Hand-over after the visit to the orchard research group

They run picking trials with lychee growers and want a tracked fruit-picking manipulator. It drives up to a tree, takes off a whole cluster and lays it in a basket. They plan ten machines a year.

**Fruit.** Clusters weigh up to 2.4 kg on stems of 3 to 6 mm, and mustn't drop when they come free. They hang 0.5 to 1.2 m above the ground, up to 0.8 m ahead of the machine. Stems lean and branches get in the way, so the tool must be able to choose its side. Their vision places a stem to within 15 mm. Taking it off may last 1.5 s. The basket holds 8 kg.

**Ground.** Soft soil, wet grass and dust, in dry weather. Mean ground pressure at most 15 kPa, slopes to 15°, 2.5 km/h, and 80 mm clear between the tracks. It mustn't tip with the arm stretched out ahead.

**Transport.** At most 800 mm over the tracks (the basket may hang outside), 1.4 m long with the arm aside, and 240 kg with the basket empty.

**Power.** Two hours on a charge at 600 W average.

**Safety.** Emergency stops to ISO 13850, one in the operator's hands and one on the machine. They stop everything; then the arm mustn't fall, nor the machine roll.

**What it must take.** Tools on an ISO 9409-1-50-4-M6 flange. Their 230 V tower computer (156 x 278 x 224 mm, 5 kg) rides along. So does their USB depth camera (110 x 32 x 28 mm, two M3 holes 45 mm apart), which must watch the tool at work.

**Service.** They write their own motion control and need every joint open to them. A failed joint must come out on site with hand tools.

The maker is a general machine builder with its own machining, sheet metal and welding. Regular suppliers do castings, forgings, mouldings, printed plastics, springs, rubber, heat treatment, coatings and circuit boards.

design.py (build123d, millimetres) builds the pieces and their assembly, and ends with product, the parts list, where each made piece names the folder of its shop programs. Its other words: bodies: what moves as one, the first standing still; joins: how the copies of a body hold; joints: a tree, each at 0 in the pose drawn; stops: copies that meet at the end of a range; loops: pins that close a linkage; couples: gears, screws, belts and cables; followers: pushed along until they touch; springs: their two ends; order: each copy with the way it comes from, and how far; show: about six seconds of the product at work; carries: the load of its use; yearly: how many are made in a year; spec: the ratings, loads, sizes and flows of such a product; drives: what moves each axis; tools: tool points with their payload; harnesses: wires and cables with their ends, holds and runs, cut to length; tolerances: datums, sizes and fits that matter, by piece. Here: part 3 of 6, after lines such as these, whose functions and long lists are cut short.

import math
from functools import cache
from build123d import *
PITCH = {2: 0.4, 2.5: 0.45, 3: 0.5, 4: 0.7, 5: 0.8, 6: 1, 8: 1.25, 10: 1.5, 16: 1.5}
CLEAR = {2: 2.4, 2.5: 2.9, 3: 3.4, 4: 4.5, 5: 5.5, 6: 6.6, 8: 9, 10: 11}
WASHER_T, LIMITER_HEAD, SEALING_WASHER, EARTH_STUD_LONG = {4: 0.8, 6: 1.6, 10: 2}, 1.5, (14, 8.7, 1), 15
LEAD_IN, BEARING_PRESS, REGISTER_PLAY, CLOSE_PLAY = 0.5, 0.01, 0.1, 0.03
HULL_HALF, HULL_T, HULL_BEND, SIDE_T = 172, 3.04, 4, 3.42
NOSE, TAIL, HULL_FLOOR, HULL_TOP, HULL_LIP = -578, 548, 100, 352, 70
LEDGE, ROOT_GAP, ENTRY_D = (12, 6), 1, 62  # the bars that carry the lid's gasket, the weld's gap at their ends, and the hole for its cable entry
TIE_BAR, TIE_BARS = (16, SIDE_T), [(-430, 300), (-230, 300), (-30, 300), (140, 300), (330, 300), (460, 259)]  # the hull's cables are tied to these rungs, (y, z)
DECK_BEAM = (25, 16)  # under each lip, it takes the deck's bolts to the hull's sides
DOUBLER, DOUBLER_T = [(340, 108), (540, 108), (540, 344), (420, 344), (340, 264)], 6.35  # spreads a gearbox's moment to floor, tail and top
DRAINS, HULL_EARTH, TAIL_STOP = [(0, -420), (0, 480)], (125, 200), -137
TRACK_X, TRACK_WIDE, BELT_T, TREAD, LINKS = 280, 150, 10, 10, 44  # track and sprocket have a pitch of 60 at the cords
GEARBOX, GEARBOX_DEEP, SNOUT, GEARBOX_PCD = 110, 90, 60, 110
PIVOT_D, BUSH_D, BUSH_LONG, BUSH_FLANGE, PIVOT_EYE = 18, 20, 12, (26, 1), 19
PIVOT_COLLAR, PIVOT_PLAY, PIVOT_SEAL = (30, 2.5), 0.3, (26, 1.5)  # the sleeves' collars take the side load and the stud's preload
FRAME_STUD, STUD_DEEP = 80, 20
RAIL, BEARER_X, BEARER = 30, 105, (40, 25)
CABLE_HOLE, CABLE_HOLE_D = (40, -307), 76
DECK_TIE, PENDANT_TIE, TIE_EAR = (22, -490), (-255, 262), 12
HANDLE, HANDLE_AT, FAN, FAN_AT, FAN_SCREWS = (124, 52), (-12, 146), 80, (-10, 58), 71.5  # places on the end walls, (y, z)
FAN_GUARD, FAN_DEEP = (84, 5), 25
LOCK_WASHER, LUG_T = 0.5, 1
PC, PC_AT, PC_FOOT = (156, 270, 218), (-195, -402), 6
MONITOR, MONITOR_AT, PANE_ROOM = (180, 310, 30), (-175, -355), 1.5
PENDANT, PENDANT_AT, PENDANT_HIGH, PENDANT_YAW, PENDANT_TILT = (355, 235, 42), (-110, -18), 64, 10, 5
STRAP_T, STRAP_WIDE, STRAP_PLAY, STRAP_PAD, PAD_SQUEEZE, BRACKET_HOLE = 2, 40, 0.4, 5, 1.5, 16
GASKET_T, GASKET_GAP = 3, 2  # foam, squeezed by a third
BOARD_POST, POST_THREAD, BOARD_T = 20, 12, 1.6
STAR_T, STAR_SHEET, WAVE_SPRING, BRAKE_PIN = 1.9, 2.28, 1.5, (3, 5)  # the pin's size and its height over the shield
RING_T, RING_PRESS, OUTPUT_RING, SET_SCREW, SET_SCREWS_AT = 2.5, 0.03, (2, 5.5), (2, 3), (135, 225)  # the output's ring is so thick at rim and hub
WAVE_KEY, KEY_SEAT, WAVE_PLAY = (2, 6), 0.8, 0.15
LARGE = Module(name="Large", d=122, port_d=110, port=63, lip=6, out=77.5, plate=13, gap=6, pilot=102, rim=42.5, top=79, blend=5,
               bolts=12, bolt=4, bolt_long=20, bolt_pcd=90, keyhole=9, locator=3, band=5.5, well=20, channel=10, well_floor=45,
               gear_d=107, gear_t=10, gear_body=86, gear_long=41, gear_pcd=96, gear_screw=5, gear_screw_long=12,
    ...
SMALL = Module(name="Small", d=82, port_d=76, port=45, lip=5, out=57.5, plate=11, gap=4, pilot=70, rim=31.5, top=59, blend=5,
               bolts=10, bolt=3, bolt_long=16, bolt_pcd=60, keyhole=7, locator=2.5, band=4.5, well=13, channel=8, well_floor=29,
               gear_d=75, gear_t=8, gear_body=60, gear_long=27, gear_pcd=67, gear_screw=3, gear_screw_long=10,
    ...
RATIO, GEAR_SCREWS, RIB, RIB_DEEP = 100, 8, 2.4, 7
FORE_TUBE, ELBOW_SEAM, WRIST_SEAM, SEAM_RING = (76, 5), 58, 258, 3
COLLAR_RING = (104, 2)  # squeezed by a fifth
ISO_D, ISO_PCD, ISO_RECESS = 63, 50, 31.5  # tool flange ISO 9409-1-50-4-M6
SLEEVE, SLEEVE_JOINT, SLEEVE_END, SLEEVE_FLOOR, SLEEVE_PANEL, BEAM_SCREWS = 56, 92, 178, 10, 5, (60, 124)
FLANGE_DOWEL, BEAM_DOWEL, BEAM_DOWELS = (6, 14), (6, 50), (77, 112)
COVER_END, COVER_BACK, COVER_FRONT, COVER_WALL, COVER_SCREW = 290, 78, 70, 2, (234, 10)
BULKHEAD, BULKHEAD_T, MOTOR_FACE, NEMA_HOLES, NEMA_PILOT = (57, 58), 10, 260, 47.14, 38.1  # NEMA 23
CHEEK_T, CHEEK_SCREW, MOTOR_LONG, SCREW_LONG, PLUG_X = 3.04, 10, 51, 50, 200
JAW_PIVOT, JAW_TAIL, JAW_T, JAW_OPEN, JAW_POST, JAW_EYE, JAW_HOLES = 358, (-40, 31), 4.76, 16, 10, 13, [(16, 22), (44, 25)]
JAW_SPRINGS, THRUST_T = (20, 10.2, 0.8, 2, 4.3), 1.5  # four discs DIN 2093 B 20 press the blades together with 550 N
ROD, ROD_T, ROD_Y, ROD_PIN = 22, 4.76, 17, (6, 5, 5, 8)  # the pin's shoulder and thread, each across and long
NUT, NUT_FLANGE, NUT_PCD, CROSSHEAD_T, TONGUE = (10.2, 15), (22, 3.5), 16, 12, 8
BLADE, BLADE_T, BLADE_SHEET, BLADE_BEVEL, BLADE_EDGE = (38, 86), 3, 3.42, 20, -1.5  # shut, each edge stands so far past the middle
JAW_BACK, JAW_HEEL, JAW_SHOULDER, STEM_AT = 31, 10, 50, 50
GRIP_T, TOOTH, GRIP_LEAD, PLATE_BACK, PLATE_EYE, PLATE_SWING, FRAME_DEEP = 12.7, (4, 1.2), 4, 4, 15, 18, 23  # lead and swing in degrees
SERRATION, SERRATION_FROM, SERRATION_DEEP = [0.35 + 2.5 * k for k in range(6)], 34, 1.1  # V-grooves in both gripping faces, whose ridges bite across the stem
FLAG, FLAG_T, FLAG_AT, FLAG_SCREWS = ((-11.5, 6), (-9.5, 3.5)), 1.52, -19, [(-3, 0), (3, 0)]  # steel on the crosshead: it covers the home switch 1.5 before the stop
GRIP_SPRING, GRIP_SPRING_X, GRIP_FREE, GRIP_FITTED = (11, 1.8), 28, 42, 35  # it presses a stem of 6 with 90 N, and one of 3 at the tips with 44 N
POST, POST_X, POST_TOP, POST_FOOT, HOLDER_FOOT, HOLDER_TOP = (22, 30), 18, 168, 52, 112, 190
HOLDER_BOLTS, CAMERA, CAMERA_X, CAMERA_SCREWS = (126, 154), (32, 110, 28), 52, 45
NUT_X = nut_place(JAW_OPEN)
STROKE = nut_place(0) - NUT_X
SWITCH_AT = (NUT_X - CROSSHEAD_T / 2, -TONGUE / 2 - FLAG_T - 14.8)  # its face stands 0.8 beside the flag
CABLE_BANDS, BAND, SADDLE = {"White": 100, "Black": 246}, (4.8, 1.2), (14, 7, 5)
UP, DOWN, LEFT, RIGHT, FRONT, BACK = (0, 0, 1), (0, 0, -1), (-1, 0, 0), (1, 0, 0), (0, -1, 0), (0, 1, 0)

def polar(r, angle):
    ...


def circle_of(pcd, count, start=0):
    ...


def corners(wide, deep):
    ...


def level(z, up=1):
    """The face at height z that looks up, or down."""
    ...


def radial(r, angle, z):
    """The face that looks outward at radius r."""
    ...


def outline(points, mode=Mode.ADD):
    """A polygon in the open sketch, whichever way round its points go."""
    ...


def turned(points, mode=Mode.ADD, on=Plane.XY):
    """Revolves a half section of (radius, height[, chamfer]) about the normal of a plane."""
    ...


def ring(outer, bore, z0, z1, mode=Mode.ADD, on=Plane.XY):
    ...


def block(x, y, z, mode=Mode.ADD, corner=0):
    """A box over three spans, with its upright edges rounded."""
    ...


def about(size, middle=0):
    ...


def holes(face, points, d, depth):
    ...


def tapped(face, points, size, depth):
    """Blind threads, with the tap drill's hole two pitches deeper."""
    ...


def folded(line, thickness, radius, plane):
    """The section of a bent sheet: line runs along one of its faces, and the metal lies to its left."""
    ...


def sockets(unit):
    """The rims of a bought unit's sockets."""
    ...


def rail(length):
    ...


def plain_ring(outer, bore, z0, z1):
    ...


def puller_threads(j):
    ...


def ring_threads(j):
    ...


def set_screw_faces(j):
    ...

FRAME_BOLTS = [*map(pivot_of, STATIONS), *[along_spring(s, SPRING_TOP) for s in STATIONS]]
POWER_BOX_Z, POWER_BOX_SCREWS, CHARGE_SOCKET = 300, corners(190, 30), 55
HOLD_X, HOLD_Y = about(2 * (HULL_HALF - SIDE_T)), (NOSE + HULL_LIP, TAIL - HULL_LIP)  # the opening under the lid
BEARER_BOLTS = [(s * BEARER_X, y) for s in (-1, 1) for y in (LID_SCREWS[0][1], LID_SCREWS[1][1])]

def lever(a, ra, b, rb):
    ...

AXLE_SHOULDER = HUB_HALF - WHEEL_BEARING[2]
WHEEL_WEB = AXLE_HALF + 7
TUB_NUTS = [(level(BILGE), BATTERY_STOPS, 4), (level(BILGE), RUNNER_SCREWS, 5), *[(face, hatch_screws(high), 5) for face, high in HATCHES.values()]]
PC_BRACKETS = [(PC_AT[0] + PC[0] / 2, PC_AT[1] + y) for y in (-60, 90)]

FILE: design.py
def make_fan_guard():
    """A louvred frame that holds a filter mat against the wall."""
    with BuildPart() as guard:
        block(about(FAN_GUARD[0]), about(FAN_GUARD[0]), (0, FAN_GUARD[1]), corner=5)
        with BuildSketch():
            with GridLocations(0, 8, 1, 8):
                Rectangle(FAN - 18, 5.5)
        extrude(amount=FAN_GUARD[1], mode=Mode.SUBTRACT)
        holes(level(FAN_GUARD[1]), corners(FAN_SCREWS, FAN_SCREWS), CLEAR[4], FAN_GUARD[1])
    return guard.part


def make_case_fan():
    """It blows toward +z, past the struts that carry its motor."""
    with BuildPart() as fan:
        block(about(FAN), about(FAN), (-FAN_DEEP, 0), corner=4)
        ring(FAN - 4, 32, -FAN_DEEP, 0, Mode.SUBTRACT)
        block(about(FAN), about(4), (-3, 0))
        block(about(4), about(FAN), (-3, 0))
        with PolarLocations(27, 7):
            with Locations(Pos(0, 0, -12) * Rot(35, 0, 0)):
                Box(24, 20, 1.5)
        holes(Plane.XY, corners(FAN_SCREWS, FAN_SCREWS), 4, FAN_DEEP)
    return fan.part


PENDANT_STOP = (-PENDANT[0] / 2 + 14, -PENDANT[1] / 2 + 24)
PENDANT_SCREEN = (about(268, 2), about(196, 4))
PENDANT_PLUG = Plane((-PENDANT[0] / 2 + 8, 82, -26), UP, LEFT)


def pendant_plan():
    x, y = PENDANT[0] / 2, PENDANT[1] / 2
    with BuildSketch() as plan:
        outline([(8 - x, -y), (x - 8, -y, 18), (x - 8, y, 18), (8 - x, y, 18)])
        fillet(plan.vertices(), 10)
        with Locations(PENDANT_STOP):
            Circle(28)
    return plan.sketch


def make_pendant_front():
    with BuildPart() as front:
        extrude(pendant_plan(), -13)
        chamfer(front.edges().group_by(Axis.Z)[-1], 3)
        block(*PENDANT_SCREEN, (-4, 0), Mode.SUBTRACT, 2)
        ring(14, 0, 0, 1.5, on=Plane((PENDANT[0] / 2 - 26, -92, 0)))  # the power button
    return front.part


def make_pendant_back():
    x, y = PENDANT[0] / 2, PENDANT[1] / 2
    with BuildPart() as back:
        extrude(Pos(0, 0, -13) * pendant_plan(), 13 - PENDANT[2])
        chamfer(back.edges().group_by(Axis.Z)[0], 5)
        with Locations(*[(a, s * y, -34) for a in (-48, 46, 128) for s in (-1, 1)], *[(8 - x, b, -34) for b in (-30, 35)]):
            Box(11, 11, 22, mode=Mode.SUBTRACT)  # the wells of its screws
        for side in (-1, 1):
            block(about(44, side * 112), about(170), (-90, -40), corner=18)  # the grips on which it lies
        split(bisect_by=Plane(Rot(-PENDANT_TILT, 0, 0) * Pos(0, 0, -PENDANT_HIGH)))
    return back.part


def make_pendant_screen():
    with BuildPart() as screen:
        block(*[(a + PANE_ROOM, b - PANE_ROOM) for a, b in PENDANT_SCREEN], (-4, -1), corner=2)
    return screen.part


def make_pendant_strap():
    x = PENDANT[0] / 2 - 8
    with BuildPart() as strap:
        extrude(folded([(x, -62), (x + 34, -62), (x + 34, 92), (x, 92)], 9, 16, level(-12)), 20, dir=UP)
    return strap.part


def make_stop_collar():
    with BuildPart() as collar:
        turned([(0, 0), (22, 0), (22, 4), (17, 10), (0, 10)])
    return collar.part


def make_stop_button():
    with BuildPart() as button:
        turned([(0, 10), (10, 10), (10, 15), (15, 15), (15, 26), (0, 26)])
        fillet(button.edges().filter_by(GeomType.CIRCLE).sort_by(Axis.Z)[-1], 5)
    return button.part


def make_pendant_plug():
    with BuildPart() as plug:
        turned([(0, 0), (12, 0), (12, 16, 1), (10, 16), (10, 38), (8, 42), (8, 54, 1), (0, 54)])
    return plug.part


def make_computer():
    """A small tower, with its back toward the nose."""
    wide, deep, high = PC
    back = Plane((0, -deep / 2, 0), RIGHT, FRONT)
    with BuildPart() as pc:
        block(about(wide), about(deep + 8), (PC_FOOT, PC_FOOT + high))
        chamfer(pc.edges().filter_by(Axis.Y), 2)
        block(about(wide - 10), (-deep, -deep / 2), (PC_FOOT + 5, PC_FOOT + high - 5), Mode.SUBTRACT)
        block(about(wide - 10), (deep / 2, deep), (PC_FOOT + 5, PC_FOOT + high - 5), Mode.SUBTRACT)
        with BuildSketch():
            with Locations(*corners(wide - 36, deep - 50)):
                Circle(11)
        extrude(amount=PC_FOOT)
        with BuildSketch(back):
            with Locations((44, 150)):  # the vented slot covers
                with GridLocations(10, 10, 4, 11):
                    Rectangle(5, 7)
            with Locations((-2, 110)):  # the fan's grille
                with GridLocations(8, 8, 5, 6):
                    Rectangle(5, 5)
            with Locations((-52, 116)):  # the rim of the port shield
                Rectangle(44, 196)
                Rectangle(41, 193, mode=Mode.SUBTRACT)
            with Locations((-52, 184), (-52, 38)):  # free ports
                with GridLocations(17, 17, 2, 2):
                    Rectangle(7, 13)
        extrude(amount=-4, mode=Mode.SUBTRACT)
        holes(Plane((wide / 2, 0, 18), BACK, RIGHT), [(y - PC_AT[1], 0) for _, y in PC_BRACKETS], 4, 8)
        sockets("Computer")
    return pc.part


def make_angle_bracket():
    with BuildPart() as bracket:
        with BuildSketch(Plane.XZ):
            outline([(0, 0), (25, 0), (25, 3), (3, 3), (3, 25), (0, 25)])
        extrude(amount=12, both=True)
        holes(level(3), [(BRACKET_HOLE, 0)], CLEAR[4], 3)
        holes(radial(3, 0, 18), [(0, 0)], CLEAR[4], 3)
    return bracket.part


MONITOR_SCREEN = (about(MONITOR[0] - 30), about(MONITOR[1] - 42))


def make_monitor():
    with BuildPart() as monitor:
        block(about(MONITOR[0]), about(MONITOR[1]), (4, MONITOR[2]), corner=3)
        chamfer(monitor.edges().group_by(Axis.Z)[-1], 1.5)
        block(about(MONITOR[0] - 24), about(MONITOR[1] - 24), (0, 4), corner=8)
        block(*MONITOR_SCREEN, (MONITOR[2] - 4, MONITOR[2]), Mode.SUBTRACT)
        holes(Plane((0, -MONITOR[1] / 2, 17), RIGHT, FRONT), [(-50, 0), (50, 0)], 5, 2)
        sockets("Monitor")
    return monitor.part


def make_monitor_screen():
    with BuildPart() as screen:
        block(*[(a + PANE_ROOM, b - PANE_ROOM) for a, b in MONITOR_SCREEN], (MONITOR[2] - 4, MONITOR[2] - 1.5))
    return screen.part


def make_cutter_supply():
    with BuildPart() as supply:
        block(about(32), about(134), (0, 228))
        with BuildSketch(Plane((-16, 0, 128), FRONT, LEFT)):
            with GridLocations(14, 14, 8, 13):
                Rectangle(7, 7, rotation=45)
        extrude(amount=-3, mode=Mode.SUBTRACT)
        sockets("Cutter supply")
    return supply.part


def make_mouse():
    with BuildPart() as mouse:
        for z, long, wide, shift in ((0, 50, 28, 0), (10, 55, 32, 0), (22, 46, 28, -3), (31, 28, 18, -8), (34, 10, 7, -10)):
            with BuildSketch(level(z)):
                with Locations((shift, 0)):
                    Ellipse(long, wide)
        loft()
        ring(20, 0, -3, 3, on=Plane((26, 0, 20), RIGHT, BACK))
    return mouse.part


def make_usb_hub():
    with BuildPart() as hub:
        block(about(84), about(80), (0, 32), corner=8)
        fillet(hub.edges().group_by(Axis.Z)[-1], 3)
        sockets("USB hub")
    return hub.part


def make_spares_box():
    with BuildPart() as box:
        block(about(92), about(70), (0, 92), corner=5)
        offset(amount=-2, openings=box.faces().sort_by(Axis.Z)[-1])
    return box.part


def make_spares_box_lid():
    with BuildPart() as lid:
        block(about(97), about(75), (84, 146), corner=6)
        fillet(lid.edges().group_by(Axis.Z)[-1], 4)
        block(about(92.2), about(70.2), (84, 92), Mode.SUBTRACT, 5)
        block(about(88), about(66), (92, 143), Mode.SUBTRACT, 3)
    return lid.part


# ================================================================ cutter and camera
FACE_ON = Plane((0, 0, 0), BACK, RIGHT)  # across the tool, looking toward the tips
SLEEVE_BOLTS = circle_of(ISO_PCD, 4, 45)
CHEEK_Z = BULKHEAD[1] / 2
BULKHEADS = (SLEEVE_END, MOTOR_FACE)


def sleeve(side_view, floor, mouth, screw_at, dowel_at, bolt):
    """A printed socket for one end of the beam. Its four bolts go in down the corners, before the beam; a cross dowel locates the beam."""
    way = 1 if mouth > floor else -1
    with BuildSketch(Plane.XZ) as side:
        outline(side_view)
    extrude(side.sketch, SLEEVE / 2, both=True)
    with BuildSketch(FACE_ON.offset(floor)) as socket:
        Rectangle(RAIL + 0.2, RAIL + 0.2)
        with Locations(*SLEEVE_BOLTS):
            Circle(6.4)
    extrude(socket.sketch, mouth - floor, mode=Mode.SUBTRACT)
    holes(FACE_ON.offset(floor), SLEEVE_BOLTS, bolt + 2.4, way * SLEEVE_FLOOR)
    holes(level(SLEEVE), [(dowel_at, 0)], BEAM_DOWEL[0], 2 * SLEEVE)
    for y in (-1, 1):
        flank = Plane((mouth, y * SLEEVE / 2, 0), RIGHT, (0, y, 0))
        with BuildSketch(flank) as panel:
            RectangleRounded(2 * abs(mouth - floor) - 4, 19, 3)
        extrude(panel.sketch, -SLEEVE_PANEL, mode=Mode.SUBTRACT)
        with BuildSketch(flank) as slot:
            SlotCenterToCenter(2 * abs(mouth - screw_at), CLEAR[6])
        extrude(slot.sketch, -SLEEVE / 2, mode=Mode.SUBTRACT)


def make_rear_sleeve():
    half = SLEEVE / 2
    with BuildPart() as part:
        ring(ISO_D + 5, 0, 0, 6, on=FACE_ON)
        turned([(0, 0), (0, -3), (ISO_RECESS / 2 - 0.15, -3, LEAD_IN), (ISO_RECESS / 2 - 0.15, 0)], on=FACE_ON)
        sleeve([(0, -half - 9), (14, -half - 9), (SLEEVE_JOINT - 16, -half), (SLEEVE_JOINT - 0.2, -half), (SLEEVE_JOINT - 0.2, half), (0, half)],
               SLEEVE_FLOOR, SLEEVE_JOINT, BEAM_SCREWS[0], BEAM_DOWELS[0], 6)
        with BuildSketch(Plane.XZ):  # the camera's post is in one with it, on a foot with a gusset
            outline([(0, half), (2 * POST_X + 16, half), (2 * POST_X, POST_FOOT - 8), (2 * POST_X, POST_FOOT), (0, POST_FOOT)])
        extrude(amount=POST[1] / 2 + 5, both=True)
        block(about(POST[0], POST_X), about(POST[1]), (POST_FOOT, POST_TOP), corner=2)
        block(about(POST[0] - 12, POST_X), about(POST[1] - 14), (0, POST_TOP), Mode.SUBTRACT, 2)
        holes(Plane((POST_X, -half, 0), RIGHT, FRONT), [(0, z) for z in HOLDER_BOLTS], CLEAR[4], SLEEVE)
        holes(FACE_ON, [(0, ISO_PCD / 2)], FLANGE_DOWEL[0], 1 - SLEEVE_FLOOR)
    return part.part


def make_front_sleeve():
    half, start = SLEEVE / 2, SLEEVE_JOINT + 0.2
    with BuildPart() as part:
        with BuildSketch(FACE_ON.offset(SLEEVE_END)):
            RectangleRounded(COVER_BACK - 2, COVER_BACK - 2, 4)
        extrude(amount=-5)
        sleeve([(start, -half), (start + 16, -half), (SLEEVE_END, -half - 8), (SLEEVE_END, half + 6), (start + 16, half), (start, half)],
               SLEEVE_END - SLEEVE_FLOOR, SLEEVE_JOINT, BEAM_SCREWS[1], BEAM_DOWELS[1], 4)
    return part.part


def make_tool_beam():
    with BuildPart() as beam:
        rail(SLEEVE_END - 2 * (SLEEVE_FLOOR + LIMITER_HEAD + 0.5))
        holes(level(RAIL / 2), [(x - SLEEVE_END / 2, 0) for x in BEAM_DOWELS], BEAM_DOWEL[0], RAIL)
    return beam.part


def make_camera_holder():
    nose, back = CAMERA_X - POST_X + 10, -POST[0] / 2
    with BuildPart() as holder:
        with BuildSketch(Plane.XZ):
            outline([(-6, HOLDER_FOOT), (24, HOLDER_FOOT), (30, HOLDER_TOP - 34), (nose, HOLDER_TOP - 12), (nose, HOLDER_TOP), (12, HOLDER_TOP),
                     (back - 3, POST_TOP + 8), (back - 3, POST_TOP - 8), (-6, POST_TOP - 14)])
        extrude(amount=POST[1] / 2 + 5, both=True)
        block((16, nose), about(CAMERA_SCREWS + 22), (HOLDER_TOP - 5, HOLDER_TOP))
        block((back - 4, POST[0] / 2 + 0.2), about(POST[1] + 0.2), (HOLDER_FOOT, POST_TOP + 0.2), Mode.SUBTRACT)
        holes(Plane((0, -SLEEVE / 2, 0), RIGHT, FRONT), [(0, z) for z in HOLDER_BOLTS], CLEAR[4], SLEEVE)
        screws = [(CAMERA_X - POST_X, s * CAMERA_SCREWS / 2) for s in (-1, 1)]
        holes(level(HOLDER_TOP), screws, CLEAR[3], 5)
        holes(level(HOLDER_TOP - 5), screws, 7, 50)
    return holder.part


def make_camera():
    deep, wide, high = CAMERA
    with BuildPart() as camera:
        with BuildSketch(Plane((0, 0, high / 2), BACK, RIGHT)):
            RectangleRounded(wide, high, 11)
        extrude(amount=deep / 2, both=True)
        fillet(camera.edges().group_by(Axis.X)[0] + camera.edges().group_by(Axis.X)[-1], 2)
        holes(Plane((deep / 2, 0, high / 2), BACK, RIGHT), [(-32, 0), (0, 0), (32, 0)], 13, 1.5)
        holes(level(0, -1), [(0, s * CAMERA_SCREWS / 2) for s in (-1, 1)], 3, 6)
        sockets("Camera")
    return camera.part


def make_cutter_bulkhead():
    with BuildPart() as part:
        block(about(BULKHEAD[0]), about(BULKHEAD[1]), (0, BULKHEAD_T))
        Hole(NEMA_PILOT / 2 + 0.03)
        holes(level(BULKHEAD_T), SLEEVE_BOLTS + corners(NEMA_HOLES, NEMA_HOLES), 4, BULKHEAD_T)
        for angle in (90, -90):
            tapped(radial(CHEEK_Z, angle, BULKHEAD_T / 2), [(0, -CHEEK_SCREW), (0, CHEEK_SCREW)], 3, 6)
    return part.part


COVER_SEAT, COVER_SCREWS = CHEEK_Z + CHEEK_T + 2.5, [(COVER_SCREW[0], s * COVER_SCREW[1]) for s in (1, -1)]


def make_cutter_cheek():
    half, nose = BULKHEAD[0] / 2, JAW_PIVOT + 14
    with BuildPart() as cheek:
        with BuildSketch() as flat:
            outline([(SLEEVE_END + 0.3, -half), (COVER_END + 20, -half), (nose, -20), (nose, 20), (COVER_END + 20, half), (SLEEVE_END + 0.3, half)])
            fillet(flat.vertices().group_by(Axis.X)[-1], 8)
            with Locations((NUT_X + STROKE / 2, 0)):  # guides the crosshead and ends its stroke
                Rectangle(CROSSHEAD_T + STROKE, TONGUE + 0.3, mode=Mode.SUBTRACT)
            with Locations((PLUG_X, 0)):  # the motor's plug passes here
                RectangleRounded(16, 22, 4, mode=Mode.SUBTRACT)
        extrude(amount=CHEEK_T)
        top = level(CHEEK_T)
        holes(top, [(x + BULKHEAD_T / 2, s * CHEEK_SCREW) for x in BULKHEADS for s in (-1, 1)], CLEAR[3], CHEEK_T)
        holes(top, [(JAW_PIVOT, 0)], 5.3, CHEEK_T)
        holes(top, [*COVER_SCREWS, SWITCH_AT], 3, CHEEK_T)
    return cheek.part


def make_left_cutter_cover():
    """One half of the cover, which comes off sideways by its own two screws."""
    half = (COVER_BACK + (COVER_FRONT - COVER_BACK) * (COVER_SCREW[0] - SLEEVE_END) / (COVER_END - SLEEVE_END)) / 2
    with BuildPart() as cover:
        for wall, mode in ((0, Mode.ADD), (COVER_WALL, Mode.SUBTRACT)):
            for x, across in ((SLEEVE_END + 0.3, COVER_BACK), (COVER_END, COVER_FRONT)):
                with BuildSketch(FACE_ON.offset(x)):
                    RectangleRounded(across - 2 * wall, across - 2 * wall, 3 - wall)
            loft(mode=mode)
        for up in (1, -1):
            block(about(40, COVER_SCREW[0]), about(12, COVER_SCREW[1]), (up * (CHEEK_Z + CHEEK_T), up * (half - 1)))
            holes(level(up * COVER_SEAT), [COVER_SCREW], CLEAR[3], 4 * up)
            holes(level(up * COVER_SEAT), [COVER_SCREW], 7, -4 * up)
        holes(level(0), [(PLUG_X, 0)], 8, COVER_BACK)  # the halves close round the cable
        split(bisect_by=Plane((0, 0.1, 0), RIGHT, BACK))
    return cover.part


def make_right_cutter_cover():
    with BuildPart() as cover:
        mirror(make_left_cutter_cover(), Plane.XZ)
    return cover.part


def make_cutter_motor():
    with BuildPart() as motor:
        block(about(56.4), about(56.4), (-MOTOR_LONG, 0), corner=4)
        with Locations(*[(x, y, -30) for x, y in corners(56, 56)]):
            Box(19, 19, 50, mode=Mode.SUBTRACT)
        ring(NEMA_PILOT, 0, 0, 1.6)
        block(about(20), (0, 16), (-MOTOR_LONG - 16, -MOTOR_LONG))  # its terminal box
        sockets("Cutter motor")
        holes(Plane.XY, corners(NEMA_HOLES, NEMA_HOLES), 5, 5)
        holes(level(2), [(0, 0)], 8.1, 48)
        ring(30.1, 0, -40.05, -9.95, Mode.SUBTRACT)
    return motor.part


def make_lead_screw():
    with BuildPart() as screw:  # the motor's rotor and its Tr8 x 2 screw
        turned([(0, -45), (4, -45), (4, -40), (15, -40), (15, -10), (4, -10), (4, SCREW_LONG, LEAD_IN), (0, SCREW_LONG)])
    return screw.part


NUT_SCREWS = circle_of(NUT_PCD, 2, 90)


def make_cutter_nut():
    """Its flange pushes on the crosshead, at z = 0."""
    with BuildPart() as nut:
        ring(NUT[0], 8, -5, NUT[1] - 5)
        ring(NUT_FLANGE[0], 8, -NUT_FLANGE[1], 0)
        holes(Plane.XY, circle_of(NUT_PCD, 4), 3.5, NUT_FLANGE[1])
    return nut.part

def make_crosshead():
    """Its axis is z, and its tongues run in the cheeks. One ear lies over its rod and one under, so that both rods push in the plane of the screw."""
    tip, hub, ear, back = CHEEK_Z + CHEEK_T - 0.2, 7.5, ROD_Y + 6, BLADE_T + ROD_PIN[3]
    half = [(TONGUE / 2, -tip), (TONGUE / 2, -back - 6), (hub, -back), (hub, BLADE_T), (ear, BLADE_T), (ear, back), (TONGUE / 2, back), (TONGUE / 2, tip)]
    with BuildPart() as part:
        with BuildSketch() as flat:
            outline(half + [(-x, -y) for x, y in half])
            fillet([flat.vertices().sort_by_distance((s * x, s * y, 0))[0] for x, y in (half[1], half[3], half[6]) for s in (-1, 1)], 3.3)
        extrude(amount=CROSSHEAD_T / 2, both=True)
        Hole(NUT[0] / 2 + 0.15)
        holes(level(CROSSHEAD_T / 2), NUT_SCREWS, 3, CROSSHEAD_T)
        holes(radial(back, 90, 0), [(0, -ROD_Y), (0, ROD_Y)], ROD_PIN[2], 2 * back)
        holes(radial(TONGUE / 2, 180, 0), [(x, FLAG_AT) for x, _ in FLAG_SCREWS], 2.5, TONGUE)
    return part.part


def make_home_flag():
    with BuildPart() as flag:
        block(*FLAG, (0, FLAG_T), corner=1)
        holes(level(FLAG_T), FLAG_SCREWS, CLEAR[2.5], FLAG_T)
    return flag.part


def make_cutter_rod():
    with BuildPart() as rod:
        with BuildSketch():
            with Locations((ROD / 2, 0)):
                SlotCenterToCenter(ROD, 11)
        extrude(amount=ROD_T)
        holes(level(ROD_T), [(0, 0), (ROD, 0)], ROD_PIN[0], ROD_T)
    return rod.part


def make_rod_pin():
    d, shoulder, size, long = ROD_PIN
    with BuildPart() as pin:
        turned([(0, -long), (size / 2, -long, LEAD_IN), (size / 2, 0), (d / 2 - 0.02, 0), (d / 2 - 0.02, shoulder), (5, shoulder), (5, shoulder + 4.5, LEAD_IN), (0, shoulder + 4.5)])
        with BuildSketch(level(shoulder + 4.5)):
            RegularPolygon(1.5, 6, major_radius=False)
        extrude(amount=-2.5, mode=Mode.SUBTRACT)
    return pin.part


# The blades lie on each other at z = 0, each with its lever on its back; the grip is under them.
JAW_FACE = BLADE_T + JAW_T
POST_SHOULDER, PLATE_TOP = JAW_FACE + THRUST_T + JAW_SPRINGS[-1], -JAW_FACE - 0.5
GRIP_Z = PLATE_TOP - GRIP_T / 2


def make_jaw_post():
    """The pivot of both jaws, bolted between the cheeks; the disc springs bear on its shoulder."""
    r = JAW_POST / 2 - 0.02
    with BuildPart() as post:
        turned([(2.6, -CHEEK_Z), (r, -CHEEK_Z, 0.3), (r, POST_SHOULDER), (7, POST_SHOULDER), (7, CHEEK_Z, LEAD_IN), (2.6, CHEEK_Z)])
    return post.part


def make_jaw_spacer():
    """Carries the jaws on its end, and the pressure plate on its collar."""
    r, collar, seat = PLATE_EYE / 2 - 0.03, PLATE_EYE / 2 + 2, PLATE_TOP - GRIP_T
    with BuildPart() as spacer:
        turned([(JAW_POST / 2, -CHEEK_Z), (collar, -CHEEK_Z, LEAD_IN), (collar, seat), (r, seat), (r, -JAW_FACE, 0.3), (JAW_POST / 2, -JAW_FACE)])
    return spacer.part


def make_thrust_washer():
    return plain_ring(JAW_SPRINGS[0], JAW_POST + 0.1, 0, THRUST_T)


def make_jaw_lever():
    """The left blade holder about the pivot, shut; turned over, it is the right one."""
    with BuildPart() as part:
        with BuildSketch():
            for end in (JAW_TAIL, *JAW_HOLES):
                lever((0, 0), JAW_EYE, end, 6)
            lever(JAW_HOLES[0], 6, JAW_HOLES[1], 6)
        extrude(amount=JAW_T)
        Hole(JAW_POST / 2)
        holes(level(JAW_T), [JAW_TAIL], ROD_PIN[2], JAW_T)
        holes(level(JAW_T), JAW_HOLES, CLEAR[4], JAW_T)
    return part.part


def make_blade():
    """Its flat side lies on z = 0, the plane of the cut. The blunt heels of the two blades stay crossed, and stop the stem where edges and teeth begin."""
    heel, tip = BLADE
    with BuildPart() as blade:
        with BuildSketch():
            Circle(JAW_EYE)
            outline([(0, -JAW_EYE), (heel, -JAW_EYE), (heel, BLADE_EDGE), (tip, BLADE_EDGE), (tip, BLADE_EDGE + 10), (JAW_SHOULDER, JAW_BACK),
                     (JAW_HEEL, JAW_BACK), polar(JAW_EYE, 140)])
        extrude(amount=BLADE_T)
        Hole(JAW_POST / 2 + 0.2)
        holes(level(BLADE_T), JAW_HOLES, CLEAR[4], BLADE_T)
        with BuildSketch(Plane.YZ.offset(heel)):
            outline([(BLADE_EDGE, 0), (BLADE_EDGE + BLADE_T / math.tan(math.radians(BLADE_BEVEL)), BLADE_T), (BLADE_EDGE, BLADE_T)])
        extrude(amount=tip - heel, mode=Mode.SUBTRACT)
    return blade.part


def serrate(lead=0):
    """Grooves a gripping face that lies so many degrees ahead of the x axis."""
    rim = SERRATION_DEEP + 0.1
    for z in SERRATION:
        start = Plane((*polar(SERRATION_FROM, -lead), z), UP, (*polar(1, -lead), 0))
        with BuildSketch(start) as vee:
            outline([(0, -SERRATION_DEEP), (rim, 0.1), (-rim, 0.1)])
        extrude(vee.sketch, BLADE[1], mode=Mode.SUBTRACT)
        turned([(0, -SERRATION_DEEP), (rim, 0.1), (0, 0.1)], Mode.SUBTRACT, Plane(start.origin, UP, start.y_dir))


def make_toothed_jaw():
    """Lies under the lower blade. Its teeth stand on a ray from the pivot, along the whole edge."""
    teeth = [(x, TOOTH[1] * (k % 2)) for k, x in enumerate(range(BLADE[0], BLADE[1] + 1, TOOTH[0] // 2))]
    with BuildPart() as jaw:
        with BuildSketch():
            outline([(JAW_HEEL, JAW_EYE + 1), *teeth, (BLADE[1], 7), (JAW_SHOULDER, JAW_BACK), (JAW_HEEL, JAW_BACK, 2)])
        extrude(amount=GRIP_T)
        holes(level(GRIP_T), JAW_HOLES, 4, GRIP_T)
        serrate()
    return jaw.part


def make_pressure_plate():
    """Its face leads the upper blade on a ray from the pivot, so it lands flat on the teeth and holds any stem before that is cut. Its lug rests on the clamp frame."""
    with BuildPart() as plate:
        with BuildSketch():
            Circle(JAW_EYE - 1)
            outline([(6, -10), polar(BLADE[0] - 10, -GRIP_LEAD), (*polar(BLADE[1] + 2, -GRIP_LEAD), 1.5), (BLADE[1] + 2, 0), (JAW_SHOULDER + 8, PLATE_BACK),
                     (20, PLATE_BACK), (JAW_HEEL, 7), (JAW_HEEL, 20), (3, 20), (-8, 8)])
        extrude(amount=GRIP_T)
        Hole(PLATE_EYE / 2)
        serrate(GRIP_LEAD)
    return plate.part


SPRING_FLOOR = PLATE_BACK + GRIP_FITTED


def make_clamp_frame():
    """Hangs under the upper blade, from z = 0. It holds the pressure plate's spring, and ends the plate's swing both ways."""
    slope, front, top = math.radians(PLATE_SWING), JAW_EYE + 1, SPRING_FLOOR + 3
    swung = lambda x: x * math.tan(slope) + PLATE_BACK / math.cos(slope)
    with BuildPart() as part:
        with BuildSketch():
            outline([(JAW_HEEL, front), ((front - swung(0)) / math.tan(slope), front), (JAW_SHOULDER, swung(JAW_SHOULDER)), (JAW_SHOULDER, JAW_BACK),
                     (GRIP_SPRING_X + 9, top), (GRIP_SPRING_X - 9, top), (JAW_HEEL, JAW_BACK)])
        extrude(amount=-FRAME_DEEP)
        holes(Plane.XY, JAW_HOLES, 4, 14)
        holes(Plane.XY, JAW_HOLES, 3.3, FRAME_DEEP)
        holes(Plane((GRIP_SPRING_X, PLATE_BACK, GRIP_Z), RIGHT, FRONT), [(0, 0)], GRIP_SPRING[0] + 1.5, GRIP_FITTED)
    return part.part


def make_grip_spring():
    return plain_ring(GRIP_SPRING[0], GRIP_SPRING[0] - 2 * GRIP_SPRING[1], 0, GRIP_FITTED)


def saddle(x):
    """A bridge for a cable tie, standing on the face at x; the cable runs along z."""
    block((x, x + SADDLE[2]), about(SADDLE[1]), about(SADDLE[0]))
    block((x + 1.4, x + SADDLE[2] - 1.4), about(SADDLE[1]), about(6), Mode.SUBTRACT)


def make_tie_mount():
    with BuildPart() as mount:
        saddle(0)
    return mount.part


def make_deck_tie_mount():
    with BuildPart() as mount:
        saddle(0)
        block((0, 1.4), (0, TIE_EAR), about(SADDLE[0]))
        block((0, 3), about(10, TIE_EAR), about(SADDLE[0]))
        holes(radial(3, 0, 0), [(0, -TIE_EAR)], CLEAR[4], 3)
    return mount.part


def cable_band():
    """A long cable tie round the forearm, with a saddle for the leads."""
    with BuildPart() as band:
        ring(FORE_TUBE[0] + 2 * BAND[1], FORE_TUBE[0] - 0.08, *about(BAND[0]))  # pulled tight
        saddle(FORE_TUBE[0] / 2 + 0.1)
    return band.part


def make_white_cable_band():
    return cable_band()


def make_black_cable_band():
    return cable_band()


def make_earth_lock_washer():
    return plain_ring(8, 4.3, 0, LOCK_WASHER)


def make_home_switch():
    with BuildPart() as switch:  # senses the crosshead without touching it
        block((-8, 14), about(8), (0, 7), corner=1)
        Hole(CLEAR[3] / 2)
    return switch.part


# ================================================================ the pieces
PIECES = {}
ALUMINIUM, SHEET_ALUMINIUM, CAST_ALUMINIUM, STEEL = "aluminium 6061-T6", "aluminium 5052-H32", "aluminium A356", "mild steel S235"
ORANGE, BLACK, HULL_BLUE, TOOL_GREY = "#f28a14 paint", "#1d1c22 paint", "#93a9c4 paint", "#97a3b4 plastic"
ANODISED, BRIGHT, ZINC, RUBBER, DARK = "#2a2930 anodised", "aluminium", "zinc steel", "black rubber", "#24232b plastic"


def made(names, material, finish, **words):
    for name in names.split(", "):
        PIECES[name] = {"folder": name.lower().replace(" ", "_"), "material": material, "finish": finish, **words}


def bought(name, what, finish, material, grams, *threads):
    PIECES[name] = {"bought": what, "finish": finish, "material": material, "grams": grams}
    if threads:
        PIECES[name]["threads"] = sum(threads, [])


def spot(at, *point):
    return [round(v, 9) for v in (at * Pos(*point)).position]


def way(at, direction=UP):
    return [round(v, 12) for v in (at * Pos(*direction)).position - at.position]


def threads(face, points, d, depth, male=False, pitch=None):
    return [{"male": male, "d": d, "pitch": pitch or PITCH[d], "from": spot(Location(face), x, y, 0), "to": spot(Location(face), x, y, -depth)} for x, y in points]


def thread(z0, z1, d, male=False, pitch=None):
    return [{"male": male, "d": d, "pitch": pitch or PITCH[d], "from": [0, 0, z0], "to": [0, 0, z1]}]


made("Hull tub, Hull side, Hull lid, Nose hatch, Tail hatch, Frame standoff, Side ledge, End ledge, Gearbox doubler, Front deck beam, Rear deck beam, Tie bar", STEEL, HULL_BLUE)
made("Track frame", SHEET_ALUMINIUM, "#b9c2d0 paint")
made("Swing arm, Idler slider, Spring seat, Wheel hub, Road wheel, Idler wheel, Tension block", ALUMINIUM, BRIGHT)
made("Wheel axle, Pivot sleeve, Rebound stop", "stainless steel 303", "stainless steel")
made("Buffer pin, Carrier pin", "stainless steel 303", "stainless steel", folder="rebound_stop")
made("Bump buffer", "rubber EPDM", RUBBER)
made("Carrier roller", "acetal (POM)", DARK)
made("Battery shoe", "stainless steel 304", "stainless steel")
made("Sprocket, Basket hook, Basket guard, Cable horn", STEEL, BLACK)
made("Deck bearer", ALUMINIUM, ANODISED)
made("Sprocket hub, Battery strap, Home flag", STEEL, ZINC)
made("Suspension spring", "spring steel", "#3a1f22 paint")
made("Side rail, Cross rail, Tool beam", "aluminium 6063-T6", BRIGHT)
made("Deck plate, Arm plate, Angle bracket, Battery runner, Unit runner, Case stay, Cutter bulkhead, Cutter cheek", ALUMINIUM, BRIGHT)
made("Basket rim, Basket hoop, Basket long rib, Basket cross rib", STEEL, BLACK)
made("Controller tray, Controller cover", "steel DC01", "#2a2832 paint")
made("Foot", ALUMINIUM, "#35333a paint")
made("Upper arm tube, Forearm tube, Forearm end", ALUMINIUM, ORANGE)
made("Elbow", CAST_ALUMINIUM, ORANGE)
made("Upper arm end, Tool end ring, Tool flange, Toothed jaw, Clamp frame, Pressure plate", ALUMINIUM, ANODISED)
made("Upper arm collar, Seam ring", "acetal (POM)", DARK)
made("Forearm slide ring", "acetal (POM)", "#f28a14 plastic", folder="small_slide_ring")
made("Tool board", "FR4", "green plastic")
made("Rear sleeve, Front sleeve", "PA12", TOOL_GREY)
made("Camera holder", "PA12", "#ee3a1c plastic")
made("Left cutter cover, Right cutter cover", "PA12", "#f1efe4 plastic")
made("Crosshead, Jaw spacer", "brass C360", "brass")
made("Cutter rod", "stainless steel 304", "stainless steel")
made("Jaw post", "alloy steel 42CrMo4", "blackened steel")
made("Grip spring", "spring steel", "blackened steel")
made("Jaw lever", "steel C45", "blackened steel")
made("Blade", "stainless steel 420", "stainless steel")
made("Battery pad, Lid gasket, Nose gasket, Tail gasket", "foam", RUBBER)

for j, size, frame, watts, grip, grams in ((LARGE, "25, high torque", "85x20", 520, 500, (900, 480, 120, 450, 170)), (SMALL, 17, "50x14", 135, 160, (330, 175, 55, 110, 40))):
    n, gear = j.name, f"strain wave reducer unit size {size}, ratio {RATIO}, with crossed roller bearing and seal"
    motor, encoder = f"frameless brushless motor {frame} 48 V {watts} W", "dual magnetic ring encoder, incremental and 20 bit absolute"
    made(f"{n} housing", CAST_ALUMINIUM, ORANGE)
    made(f"{n} cap", "PA12", DARK)
    made(f"{n} cap gasket", "foam", RUBBER)
    made(f"{n} seam band", "rubber EPDM", RUBBER)
    made(f"{n} output flange", "aluminium 7075-T6", ANODISED)
    made(f"{n} output tube", "stainless steel 303", "stainless steel")
    made(f"{n} rotor shaft, {n} brake spacer", "alloy steel 42CrMo4", "steel")
    made(f"{n} shield", ALUMINIUM, BRIGHT)
    made(f"{n} brake star", "wear steel 450 HB", "steel")
    made(f"{n} drive board", "FR4", "green plastic")
    made(f"{n} slide ring", "acetal (POM)", DARK)
    bought(f"{n} gear ring", gear, "steel", "steel", grams[0])
    bought(f"{n} flexspline", gear, "steel", "steel", grams[1],
           threads(level(j.plate - 2 - j.out, -1), circle_of(j.hub_pcd, j.hub_screws), j.hub_screw, j.hub_screw_long - 2))
    bought(f"{n} wave generator", gear, "steel", "steel", grams[2], threads(*puller_threads(j)))
    bought(f"{n} stator", motor, "copper", "steel", grams[3])
    bought(f"{n} rotor", motor, "steel", "steel", grams[4])
    bought(f"{n} rotor encoder ring", f"magnetic encoder ring, incremental, bore {j.ring_bore}", "blackened steel", "steel", j.star_r, threads(*ring_threads(j)))
    bought(f"{n} output encoder ring", f"magnetic encoder ring, absolute, on a hub of bore {j.tube[0]}", "blackened steel", "steel", j.star_r,
           *[threads(face, [(0, 0)], *SET_SCREW) for face in set_screw_faces(j)])
    bought(f"{n} preload washer", f"wave spring washer for bearing seat {j.bearing[1]}, strip 0.3, free {2 * WAVE_SPRING:g}, working height {WAVE_SPRING}", "steel", "spring steel", round(j.bearing[1] / 55, 1))
    bought(f"{n} brake washer", f"pair of disc spring washers {j.disc[0]} x {j.bearing[0] + 0.2} x {j.disc[1]} in series, free {2 * j.disc[2]:g}, {grip} N", "steel", "spring steel", round(2 * 0.00785 * j.disc[1] * math.pi / 4 * (j.disc[0] ** 2 - j.bearing[0] ** 2), 1))
    bought(f"{n} circlip", f"circlip DIN 471 {j.bearing[0]} x {j.clip[1]}", "blackened steel", "spring steel", j.bearing[0] / 15)
    PIECES[f"{n} circlip"]["flexible"] = True
    bought(f"{n} wire bush", f"flanged nylon bush for a bore of {j.tube[0] - 2 * j.tube[1]:g}", "white plastic", "PA6", 0.2)
    PIECES[f"{n} bearing inner"] = PIECES[f"{n} bearing outer"] = {"bought": f"BEARING {j.bearing_name}"}

PIECES["Wheel bearing inner"] = PIECES["Wheel bearing outer"] = {"bought": "BEARING 6002"}
GEARMOTOR = "brushless gear motor 48 V 650 W, bevel stage, ratio 35, with Hall encoder and 4 N m brake"
STEPPER = "NEMA 23 stepper motor 2.8 A 1.2 N m with lead screw Tr8x2, and a terminal box with sockets for its leads and a home switch"
bought("Brake solenoid", "pull solenoid 48 V 2 W with sprung brake pin, stroke 4", ZINC, "steel", 12)
bought("Encoder head", f"read head of a {encoder}", "black plastic", "PBT-GF30", 4)
bought("Wave generator key", "parallel key DIN 6885 A {0} x {0} x {1}".format(*WAVE_KEY), "steel", "steel", 0.2)
bought("Board post", "hexagon spacer M3x20, male-female", "stainless steel", "steel", 3, thread(0, -POST_THREAD, 3, True), thread(BOARD_POST, BOARD_POST - 8, 3))
for j in (LARGE, SMALL):
    bought(f"{j.name} cap post", f"hexagon spacer M3x{j.cap_post}, short stud", "stainless steel", "steel", 2, thread(0, -6, 3, True), thread(j.cap_post, j.cap_post - 8, 3))
bought("Tool board spacer", "round spacer 5 x 2.7 x 3", "white plastic", "PA6", 0.1)
bought("Tool socket", "M8 8-pin panel socket with dust cap", "chrome", "brass", 8, thread(0, -7, 8, True, 1))
bought("Panel socket", "M17 panel socket 14 A", "chrome", "brass", 25, thread(0, -9, 16, True), thread(11, 3, 16, True, 1))
bought("Socket nut", "lock nut M16x1.5", "chrome", "brass", 5, thread(0, 4, 16))
bought("Foot plug", "M17 angled plug 14 A, nickel", "chrome", "zinc", 70, thread(3, 11, 16, False, 1))
bought("Controller plug", "M17 angled plug 14 A, black", "black plastic", "zinc", 70, thread(3, 11, 16, False, 1))
bought("Slot nut", "T-slot nut M6 for slot 8", ZINC, "steel", 8, thread(1.2, -5.2, 6))
bought("Track", f"corded rubber track belt {TRACK_WIDE} x 60 x {LINKS}", "#453f47 rubber", "rubber", 7500)
bought("Pivot bush", f"flanged PTFE-lined bronze plain bush {PIVOT_D} x {BUSH_D} x {BUSH_LONG}, flange {BUSH_FLANGE[0]} x {BUSH_FLANGE[1]}", "bronze", "phosphor bronze", 8)
bought("Shaft washer", "end washer 11 x 34 x 3", ZINC, "steel", 19)
bought("Gearmotor", GEARMOTOR, "dark grey paint", "aluminium", 6500, threads(Plane.XY, circle_of(GEARBOX_PCD, 4, 45), 8, 18))
bought("Drive shaft", GEARMOTOR, "steel", "steel", 1500, thread(11, -13, 10))
bought("Battery", "LiFePO4 battery 48 V 30 Ah with 60 A fuse, protection BMS and thermistor", "#2b4f8f plastic", "ABS", 15000)
bought("Power box", "DC distribution box 48 V: isolator switch, two fuses 40 A, stop contactor, fused charging socket", "dark grey plastic", "ABS", 900,
       threads(Plane((0, 0, 0), RIGHT, BACK), POWER_BOX_SCREWS, 5, 10))
bought("Inverter", "sine inverter 48 V to 230 V 1500 W with residual current breaker", BRIGHT, "aluminium", 3200)
bought("Track controller", "two-channel brushless motor controller 48 V 2 x 30 A with brake outputs", ANODISED, "aluminium", 700)
bought("Arm supply", "power supply 230 V to 48 V 1000 W", BRIGHT, "aluminium", 2000)
bought("Control computer", "fanless motion computer 48 V with CAN", ANODISED, "aluminium", 1500)
bought("Safety module", "safety relay and I/O module 48 V with arm contactor, time-lag fuses 12 A, 3 A and 1 A, and braking resistor", "#d8b21c plastic", "ABS", 800)
bought("Stepper driver", "stepper driver 24 V 4 A with USB controller, home input and stop input", "#2f8a46 plastic", "aluminium", 280)
bought("Controller foot", "rubber foot 26 x 8 with steel sleeve", RUBBER, "PA6", 6)
bought("Case handle", "snap-in recessed handle 124 x 52", "#8d8a90 plastic", "ABS", 45)
bought("Inlet panel", "snap-in panel with fused mains inlet 6.3 A, RJ45 and M8 sockets", "black plastic", "PA6", 60)
bought("Main switch", "rotary mains switch 230 V 10 A with locating peg", "#55535c plastic", "PA6", 45, thread(0, -10, 16, True))
bought("Fan guard", "fan guard 80 with filter mat", "#26242b plastic", "ABS", 22)
bought("Case fan", "fan 80 x 25, 48 V 2 W", "black plastic", "PBT-GF30", 80, threads(Plane.XY, corners(FAN_SCREWS, FAN_SCREWS), 4, FAN_DEEP))
for name, finish, material, grams in (("Pendant front", DARK, "ABS", 350), ("Pendant back", "#e8501e plastic", "ABS", 950),
                                      ("Pendant screen", "#8ea6d0 plastic", "glass", 350), ("Pendant strap", DARK, "ABS", 40),
                                      ("Stop collar", "#e8c020 plastic", "ABS", 10), ("Emergency stop button", "#d81e34 plastic", "ABS", 30),
                                      ("Pendant plug", "chrome", "zinc", 70)):
    bought(name, "teach pendant 12 inch with emergency stop button", finish, material, grams)
bought("Computer", "small tower computer 230 V 250 W", BLACK, "steel", 5000,
       threads(Plane((PC[0] / 2, 0, 18), BACK, RIGHT), [(y - PC_AT[1], 0) for _, y in PC_BRACKETS], 4, 8))
bought("Monitor", "monitor 11.6 inch, USB-C", DARK, "ABS", 750)
bought("Monitor screen", "monitor 11.6 inch, USB-C", "#7f9cd0 plastic", "glass", 250)
bought("Cutter supply", "power supply 230 V to 24 V 120 W", "#6f6a6c paint", "aluminium", 800)
bought("Mouse", "cordless mouse", DARK, "ABS", 90)
bought("USB hub", "USB hub with the mouse's receiver", DARK, "ABS", 150)
bought("Spares box", "storage box 92 x 70 x 92", "#e4eaf8 plastic", "PP", 60)
bought("Spares box lid", "deep lid of a storage box", "#efeee6 plastic", "PP", 70)
bought("Camera", "stereo depth camera, USB", DARK, "aluminium", 90, threads(level(0, -1), [(0, s * CAMERA_SCREWS / 2) for s in (-1, 1)], 3, 6))
bought("Cutter motor", STEPPER, "blackened steel", "steel", 560)
bought("Lead screw", STEPPER, "stainless steel", "steel", 150, thread(SCREW_LONG, 3, 8, True, 2))
bought("Cutter nut", "flanged bronze lead screw nut Tr8x2, 22 x 15", "bronze", "phosphor bronze", 13, thread(-5, NUT[1] - 5, 8, False, 2))
bought("Jaw spring washers", "four disc spring washers DIN 2093 B 20 x 10.2 x 0.8 in series, free 5.4, 550 N", "blackened steel", "spring steel", 5.8)
bought("Thrust washer", "bronze thrust washer 10 x 20 x 1.5", "bronze", "phosphor bronze", 3)
bought("Rod pin", "shoulder screw 6 x 5, M5, class 12.9, with nylon patch", "blackened steel", "steel", 4.6, thread(0, -ROD_PIN[3], ROD_PIN[2], True))
for colour in CABLE_BANDS:
    bought(f"{colour} cable band", f"cable tie 4.8 x 300 with saddle, {colour.lower()}", f"{colour.lower()} plastic", "PA6", 2)
PIECES["Earth stud"] = {"bought": f"STUD M4x{EARTH_STUD_LONG}"}
PIECES["Washer"] = {"bought": "ISO7089 M4"}
PIECES["Frame washer"] = {"bought": "ISO7089 M10"}
PIECES["Pivot O-ring"] = {"bought": f"ORING {PIVOT_SEAL[0]}x{PIVOT_SEAL[1]}"}
PIECES["Collar O-ring"] = {"bought": f"ORING {COLLAR_RING[0]}x{COLLAR_RING[1]}"}
bought("Wide washer", "wide washer DIN 9021 6.4", ZINC, "steel", 2.8)
for size in (4, 6):
    bought(f"Limiter M{size}", f"headed compression limiter sleeve for M{size}, {SLEEVE_FLOOR} long", ZINC, "steel", size / 2.4)
bought("Deck grommet", f"EPDM grommet for a hole of {CABLE_HOLE_D}", RUBBER, "rubber EPDM", 14)
bought("Cable entry", f"split EPDM cable entry grommet IP54 for a hole of {ENTRY_D} and six cables", RUBBER, "rubber EPDM", 48)
bought("Sealing washer", "steel washer {} x {} x {} with a sealing lip bonded in its bore".format(*SEALING_WASHER), "stainless steel", "steel", 0.7)
bought("Gasket spacer", f"spacer ring 10 x 5.3 x {GASKET_GAP}", "stainless steel", "steel", 0.9)
TAIL_BUTTON = "emergency stop switch 16 mm, IP65, two break contacts, with its lead"
bought("Tail stop switch", TAIL_BUTTON, "#e8c020 plastic", "PA6", 25, thread(0, -10, 16, True))
bought("Tail stop button", TAIL_BUTTON, "#d81e34 plastic", "PA6", 8)
PIECES["Frame stud"] = {"bought": f"ROD M10x{FRAME_STUD} with thread-locking adhesive coat DIN 267-27"}
bought("Earth lock washer", "serrated lock washer DIN 6798 A 4.3", ZINC, "spring steel", 0.15)
bought("Tie mount", "self-adhesive cable tie mount 14 x 7", "black plastic", "PA6", 0.5)
bought("Deck tie mount", "screw-on cable tie mount", "black plastic", "PA6", 1)
bought("Home switch", "inductive home limit switch 24 V, range 2 mm on steel", "#d8b21c plastic", "PBT-GF30", 5)

# ================================================================ where each copy stands, how it moves, and in what order it goes in
PLACES, BODIES, TIES = {}, {"carrier": []}, {}
JOINS, JOINTS, STOPS, LOOPS, COUPLES, FOLLOWERS, SPRINGS, DRIVES, ORDER = ([] for _ in range(9))
FLIP = Rot(180, 0, 0)
SOCKET, BUTTON_HEAD, SUNK, HEXAGON, GRUB = "ISO4762", "ISO7380", "ISO10642", "ISO4017", "ISO4026"
SCREW_NAME = {SOCKET: "Socket screw", BUTTON_HEAD: "Button screw", SUNK: "Countersunk screw", HEXAGON: "Hexagon screw", GRUB: "Set screw"}
LOCKING = [(", nylon patch", " with nylon patch DIN 267-28"), (", thread lock", " with thread-locking adhesive coat DIN 267-27")]
NUT_STANDARD = {"Nut": "ISO4032", "Lock nut": "ISO10511", "Clinch nut": "CLINCH"}


def frame(origin, z, x):
    return Location(Plane(origin, x, z))


def place(piece, at, body="carrier"):
    PLACES.setdefault(piece, []).append(at)
    BODIES.setdefault(body, []).append(f"{piece}-{len(PLACES[piece])}")
    return BODIES[body][-1]


def where(copy):
    piece, _, number = copy.rpartition("-")
    return PLACES[piece][int(number) - 1]


def put(steps, what, direction=None, travel=60, **words):
    steps.append({"put": [what] if isinstance(what, str) else what, **({"from": list(direction), "travel": travel} if direction else {}), **words})
    return what


def fit(steps, piece, at, body="carrier", come=UP, travel=60, to=None):
    """Places one copy, which comes along its own axis; to is the copy that it is joined to, and how."""
    copy = put(steps, place(piece, at, body), way(at, come) if steps else None, travel)
    if to:
        JOINS.append([copy, *to])
    return copy


def fit_all(steps, piece, at, points, body="carrier", travel=50):
    return put(steps, [place(piece, at * Pos(x, y), body) for x, y in points], way(at), travel)


def screw_in(steps, standard, d, length, at, points=((0, 0),), body="carrier"):
    """Short screws stretch too little to stay tight on a tracked vehicle, so they are bought with a locking coat; long ones stretch, or have a lock nut."""
    lock, coating = ("", "") if length > 6 * d else LOCKING[d > 5]
    name = f"{SCREW_NAME[standard]} M{d}x{length}{lock}"
    PIECES[name] = {"bought": f"{standard} M{d}x{length}{coating}", **({"finish": "blackened steel"} if standard == SOCKET or standard == HEXAGON and d < 5 else {})}
    return fit_all(steps, name, at, points, body, length + 2)


def dowel_in(steps, size, face, body, tight_in, sunk=0.2):
    """Presses a dowel into a face until its end lies that far under it."""
    name = "Dowel {}x{}".format(*size)
    PIECES[name] = {"bought": "ISO2338 {}x{}".format(*size)}
    fit(steps, name, face * Pos(0, 0, -size[1] - sunk), body, travel=size[1] + 10, to=(tight_in, "press"))


def nut_on(steps, d, at, points=((0, 0),), body="carrier", kind="Nut"):
    PIECES[f"{kind} M{d}"] = {"bought": f"{NUT_STANDARD[kind]} M{d}"}
    return fit_all(steps, f"{kind} M{d}", at, points, body, max(16, 2 * d))


def clinch(steps, sheet, d, face, points):
    """Presses nuts into the face of a sheet that looks down in that frame."""
    JOINS.extend([nut, sheet, "press"] for nut in nut_on(steps, d, face * FLIP, [(x, -y) for x, y in points], kind="Clinch nut"))


def earth_stud(steps, sheet, thickness, at):
    fit(steps, "Earth stud", at, come=DOWN, travel=20, to=(sheet, "press"))
    fit(steps, "Earth lock washer", at * Pos(0, 0, thickness))
    nut_on(steps, 4, at * Pos(0, 0, thickness + LOCK_WASHER))


def group(steps, name, inner, direction=None, travel=100, **words):
    steps.append({"group": name, "steps": inner})
    put(steps, "@" + name, direction, travel, **words)


def hinge(name, on, moves, at, axis=UP, **words):
    JOINTS.append({"name": name, "type": "hinge", "on": on, "moves": moves, "at": spot(at, 0, 0, 0), "axis": way(at, axis), **words})


def fit_bearing(steps, kind, at, come, seat, fixed, turning, how="press"):
    inner, outer = place(f"{kind} bearing inner", at, turning), place(f"{kind} bearing outer", at, fixed)
    put(steps, [inner, outer], way(at, come), 90)
    if how:
        JOINS.append([outer, seat, how])
    return inner


# ---------------------------------------------------------------- hull and tracks
def beside(x, point=(0, 0)):
    return frame((x, *point), RIGHT, BACK)


def outward(side, x, point=(0, 0)):
    return frame((side * x, *point), (side, 0, 0), BACK)


def seen(side, points):
    """Points (y, z) as they lie on a face that looks out to that side."""
    return [(y, side * z) for y, z in points]


def axle_set(steps, name, at, holder, body):
    """A live axle for a pair of wheels, in a hub that is pressed into its holder."""
    hub = fit(steps, "Wheel hub", at, body, travel=80, to=(holder, "press"))
    inner = [fit_bearing(steps, "Wheel", at * FLIP * Pos(0, 0, AXLE_SHOULDER), UP, hub, body, name, None)]
    axle = fit(steps, "Wheel axle", at, name, travel=110)
    inner.append(fit_bearing(steps, "Wheel", at * Pos(0, 0, AXLE_SHOULDER), UP, hub, body, name, None))
    JOINS.extend([ring, axle, "press"] for ring in inner)
    hinge(name, body, name, at)


def wheel_on(steps, name, wheel, end):
    copy = fit(steps, wheel, end, name, travel=30)
    screw_in(steps, BUTTON_HEAD, 8, 20, end * Pos(0, 0, WHEEL_WEB), body=name)
    return copy


def build_hull():
    steps, plates, ledges = [], [], Pos(0, 0, HULL_TOP - GASKET_GAP - LEDGE[1] / 2)
    tub = fit(steps, "Hull tub", Pos())
    for face, points, size in TUB_NUTS:
        clinch(steps, tub, size, Location(face.offset(-HULL_T)), points)
    beams = [fit(steps, f"{which} deck beam", Pos(0, y, HULL_TOP - HULL_T - DECK_BEAM[1] / 2), come=RIGHT, travel=2 * HULL_HALF, to=(tub, "weld"))
             for which, (_, y) in zip(("Front", "Rear"), BEARER_BOLTS)]
    for side in (-1, 1):
        plate = fit(steps, "Hull side", beside(side * (HULL_HALF - SIDE_T / 2) - SIDE_T / 2), come=(0, 0, side), to=(tub, "weld"))  # MIG
        JOINS.extend([post, plate, "weld"] for post in fit_all(steps, "Frame standoff", outward(side, HULL_HALF), seen(side, FRAME_BOLTS)))
        fit(steps, "Side ledge", ledges * Pos(side * (HOLD_X[1] - LEDGE[0] / 2), 0), to=(plate, "weld"))
        plates.append(plate)
    for y in (HOLD_Y[0] + LEDGE[0] / 2, HOLD_Y[1] - LEDGE[0] / 2):
        fit(steps, "End ledge", ledges * Pos(0, y) * Rot(0, 0, 90), to=(tub, "weld"))
    rungs = [fit(steps, "Tie bar", Pos(0, y, z - TIE_BAR[1] / 2), come=RIGHT, travel=2 * HULL_HALF + 10) for y, z in TIE_BARS]
    JOINS.extend([bar, plate, "weld"] for bar in beams + rungs for plate in plates)
    for side, plate in zip((-1, 1), plates):  # bolted on through the gearbox's holes, and welded all round
        fit(steps, "Gearbox doubler", beside(side * (HULL_HALF + DOUBLER_T / 2) - DOUBLER_T / 2), come=(0, 0, side), travel=100, to=(plate, "weld"))
    earth_stud(steps, tub, HULL_T, Pos(*HULL_EARTH, HULL_FLOOR))
    group(ORDER, "hull", steps)
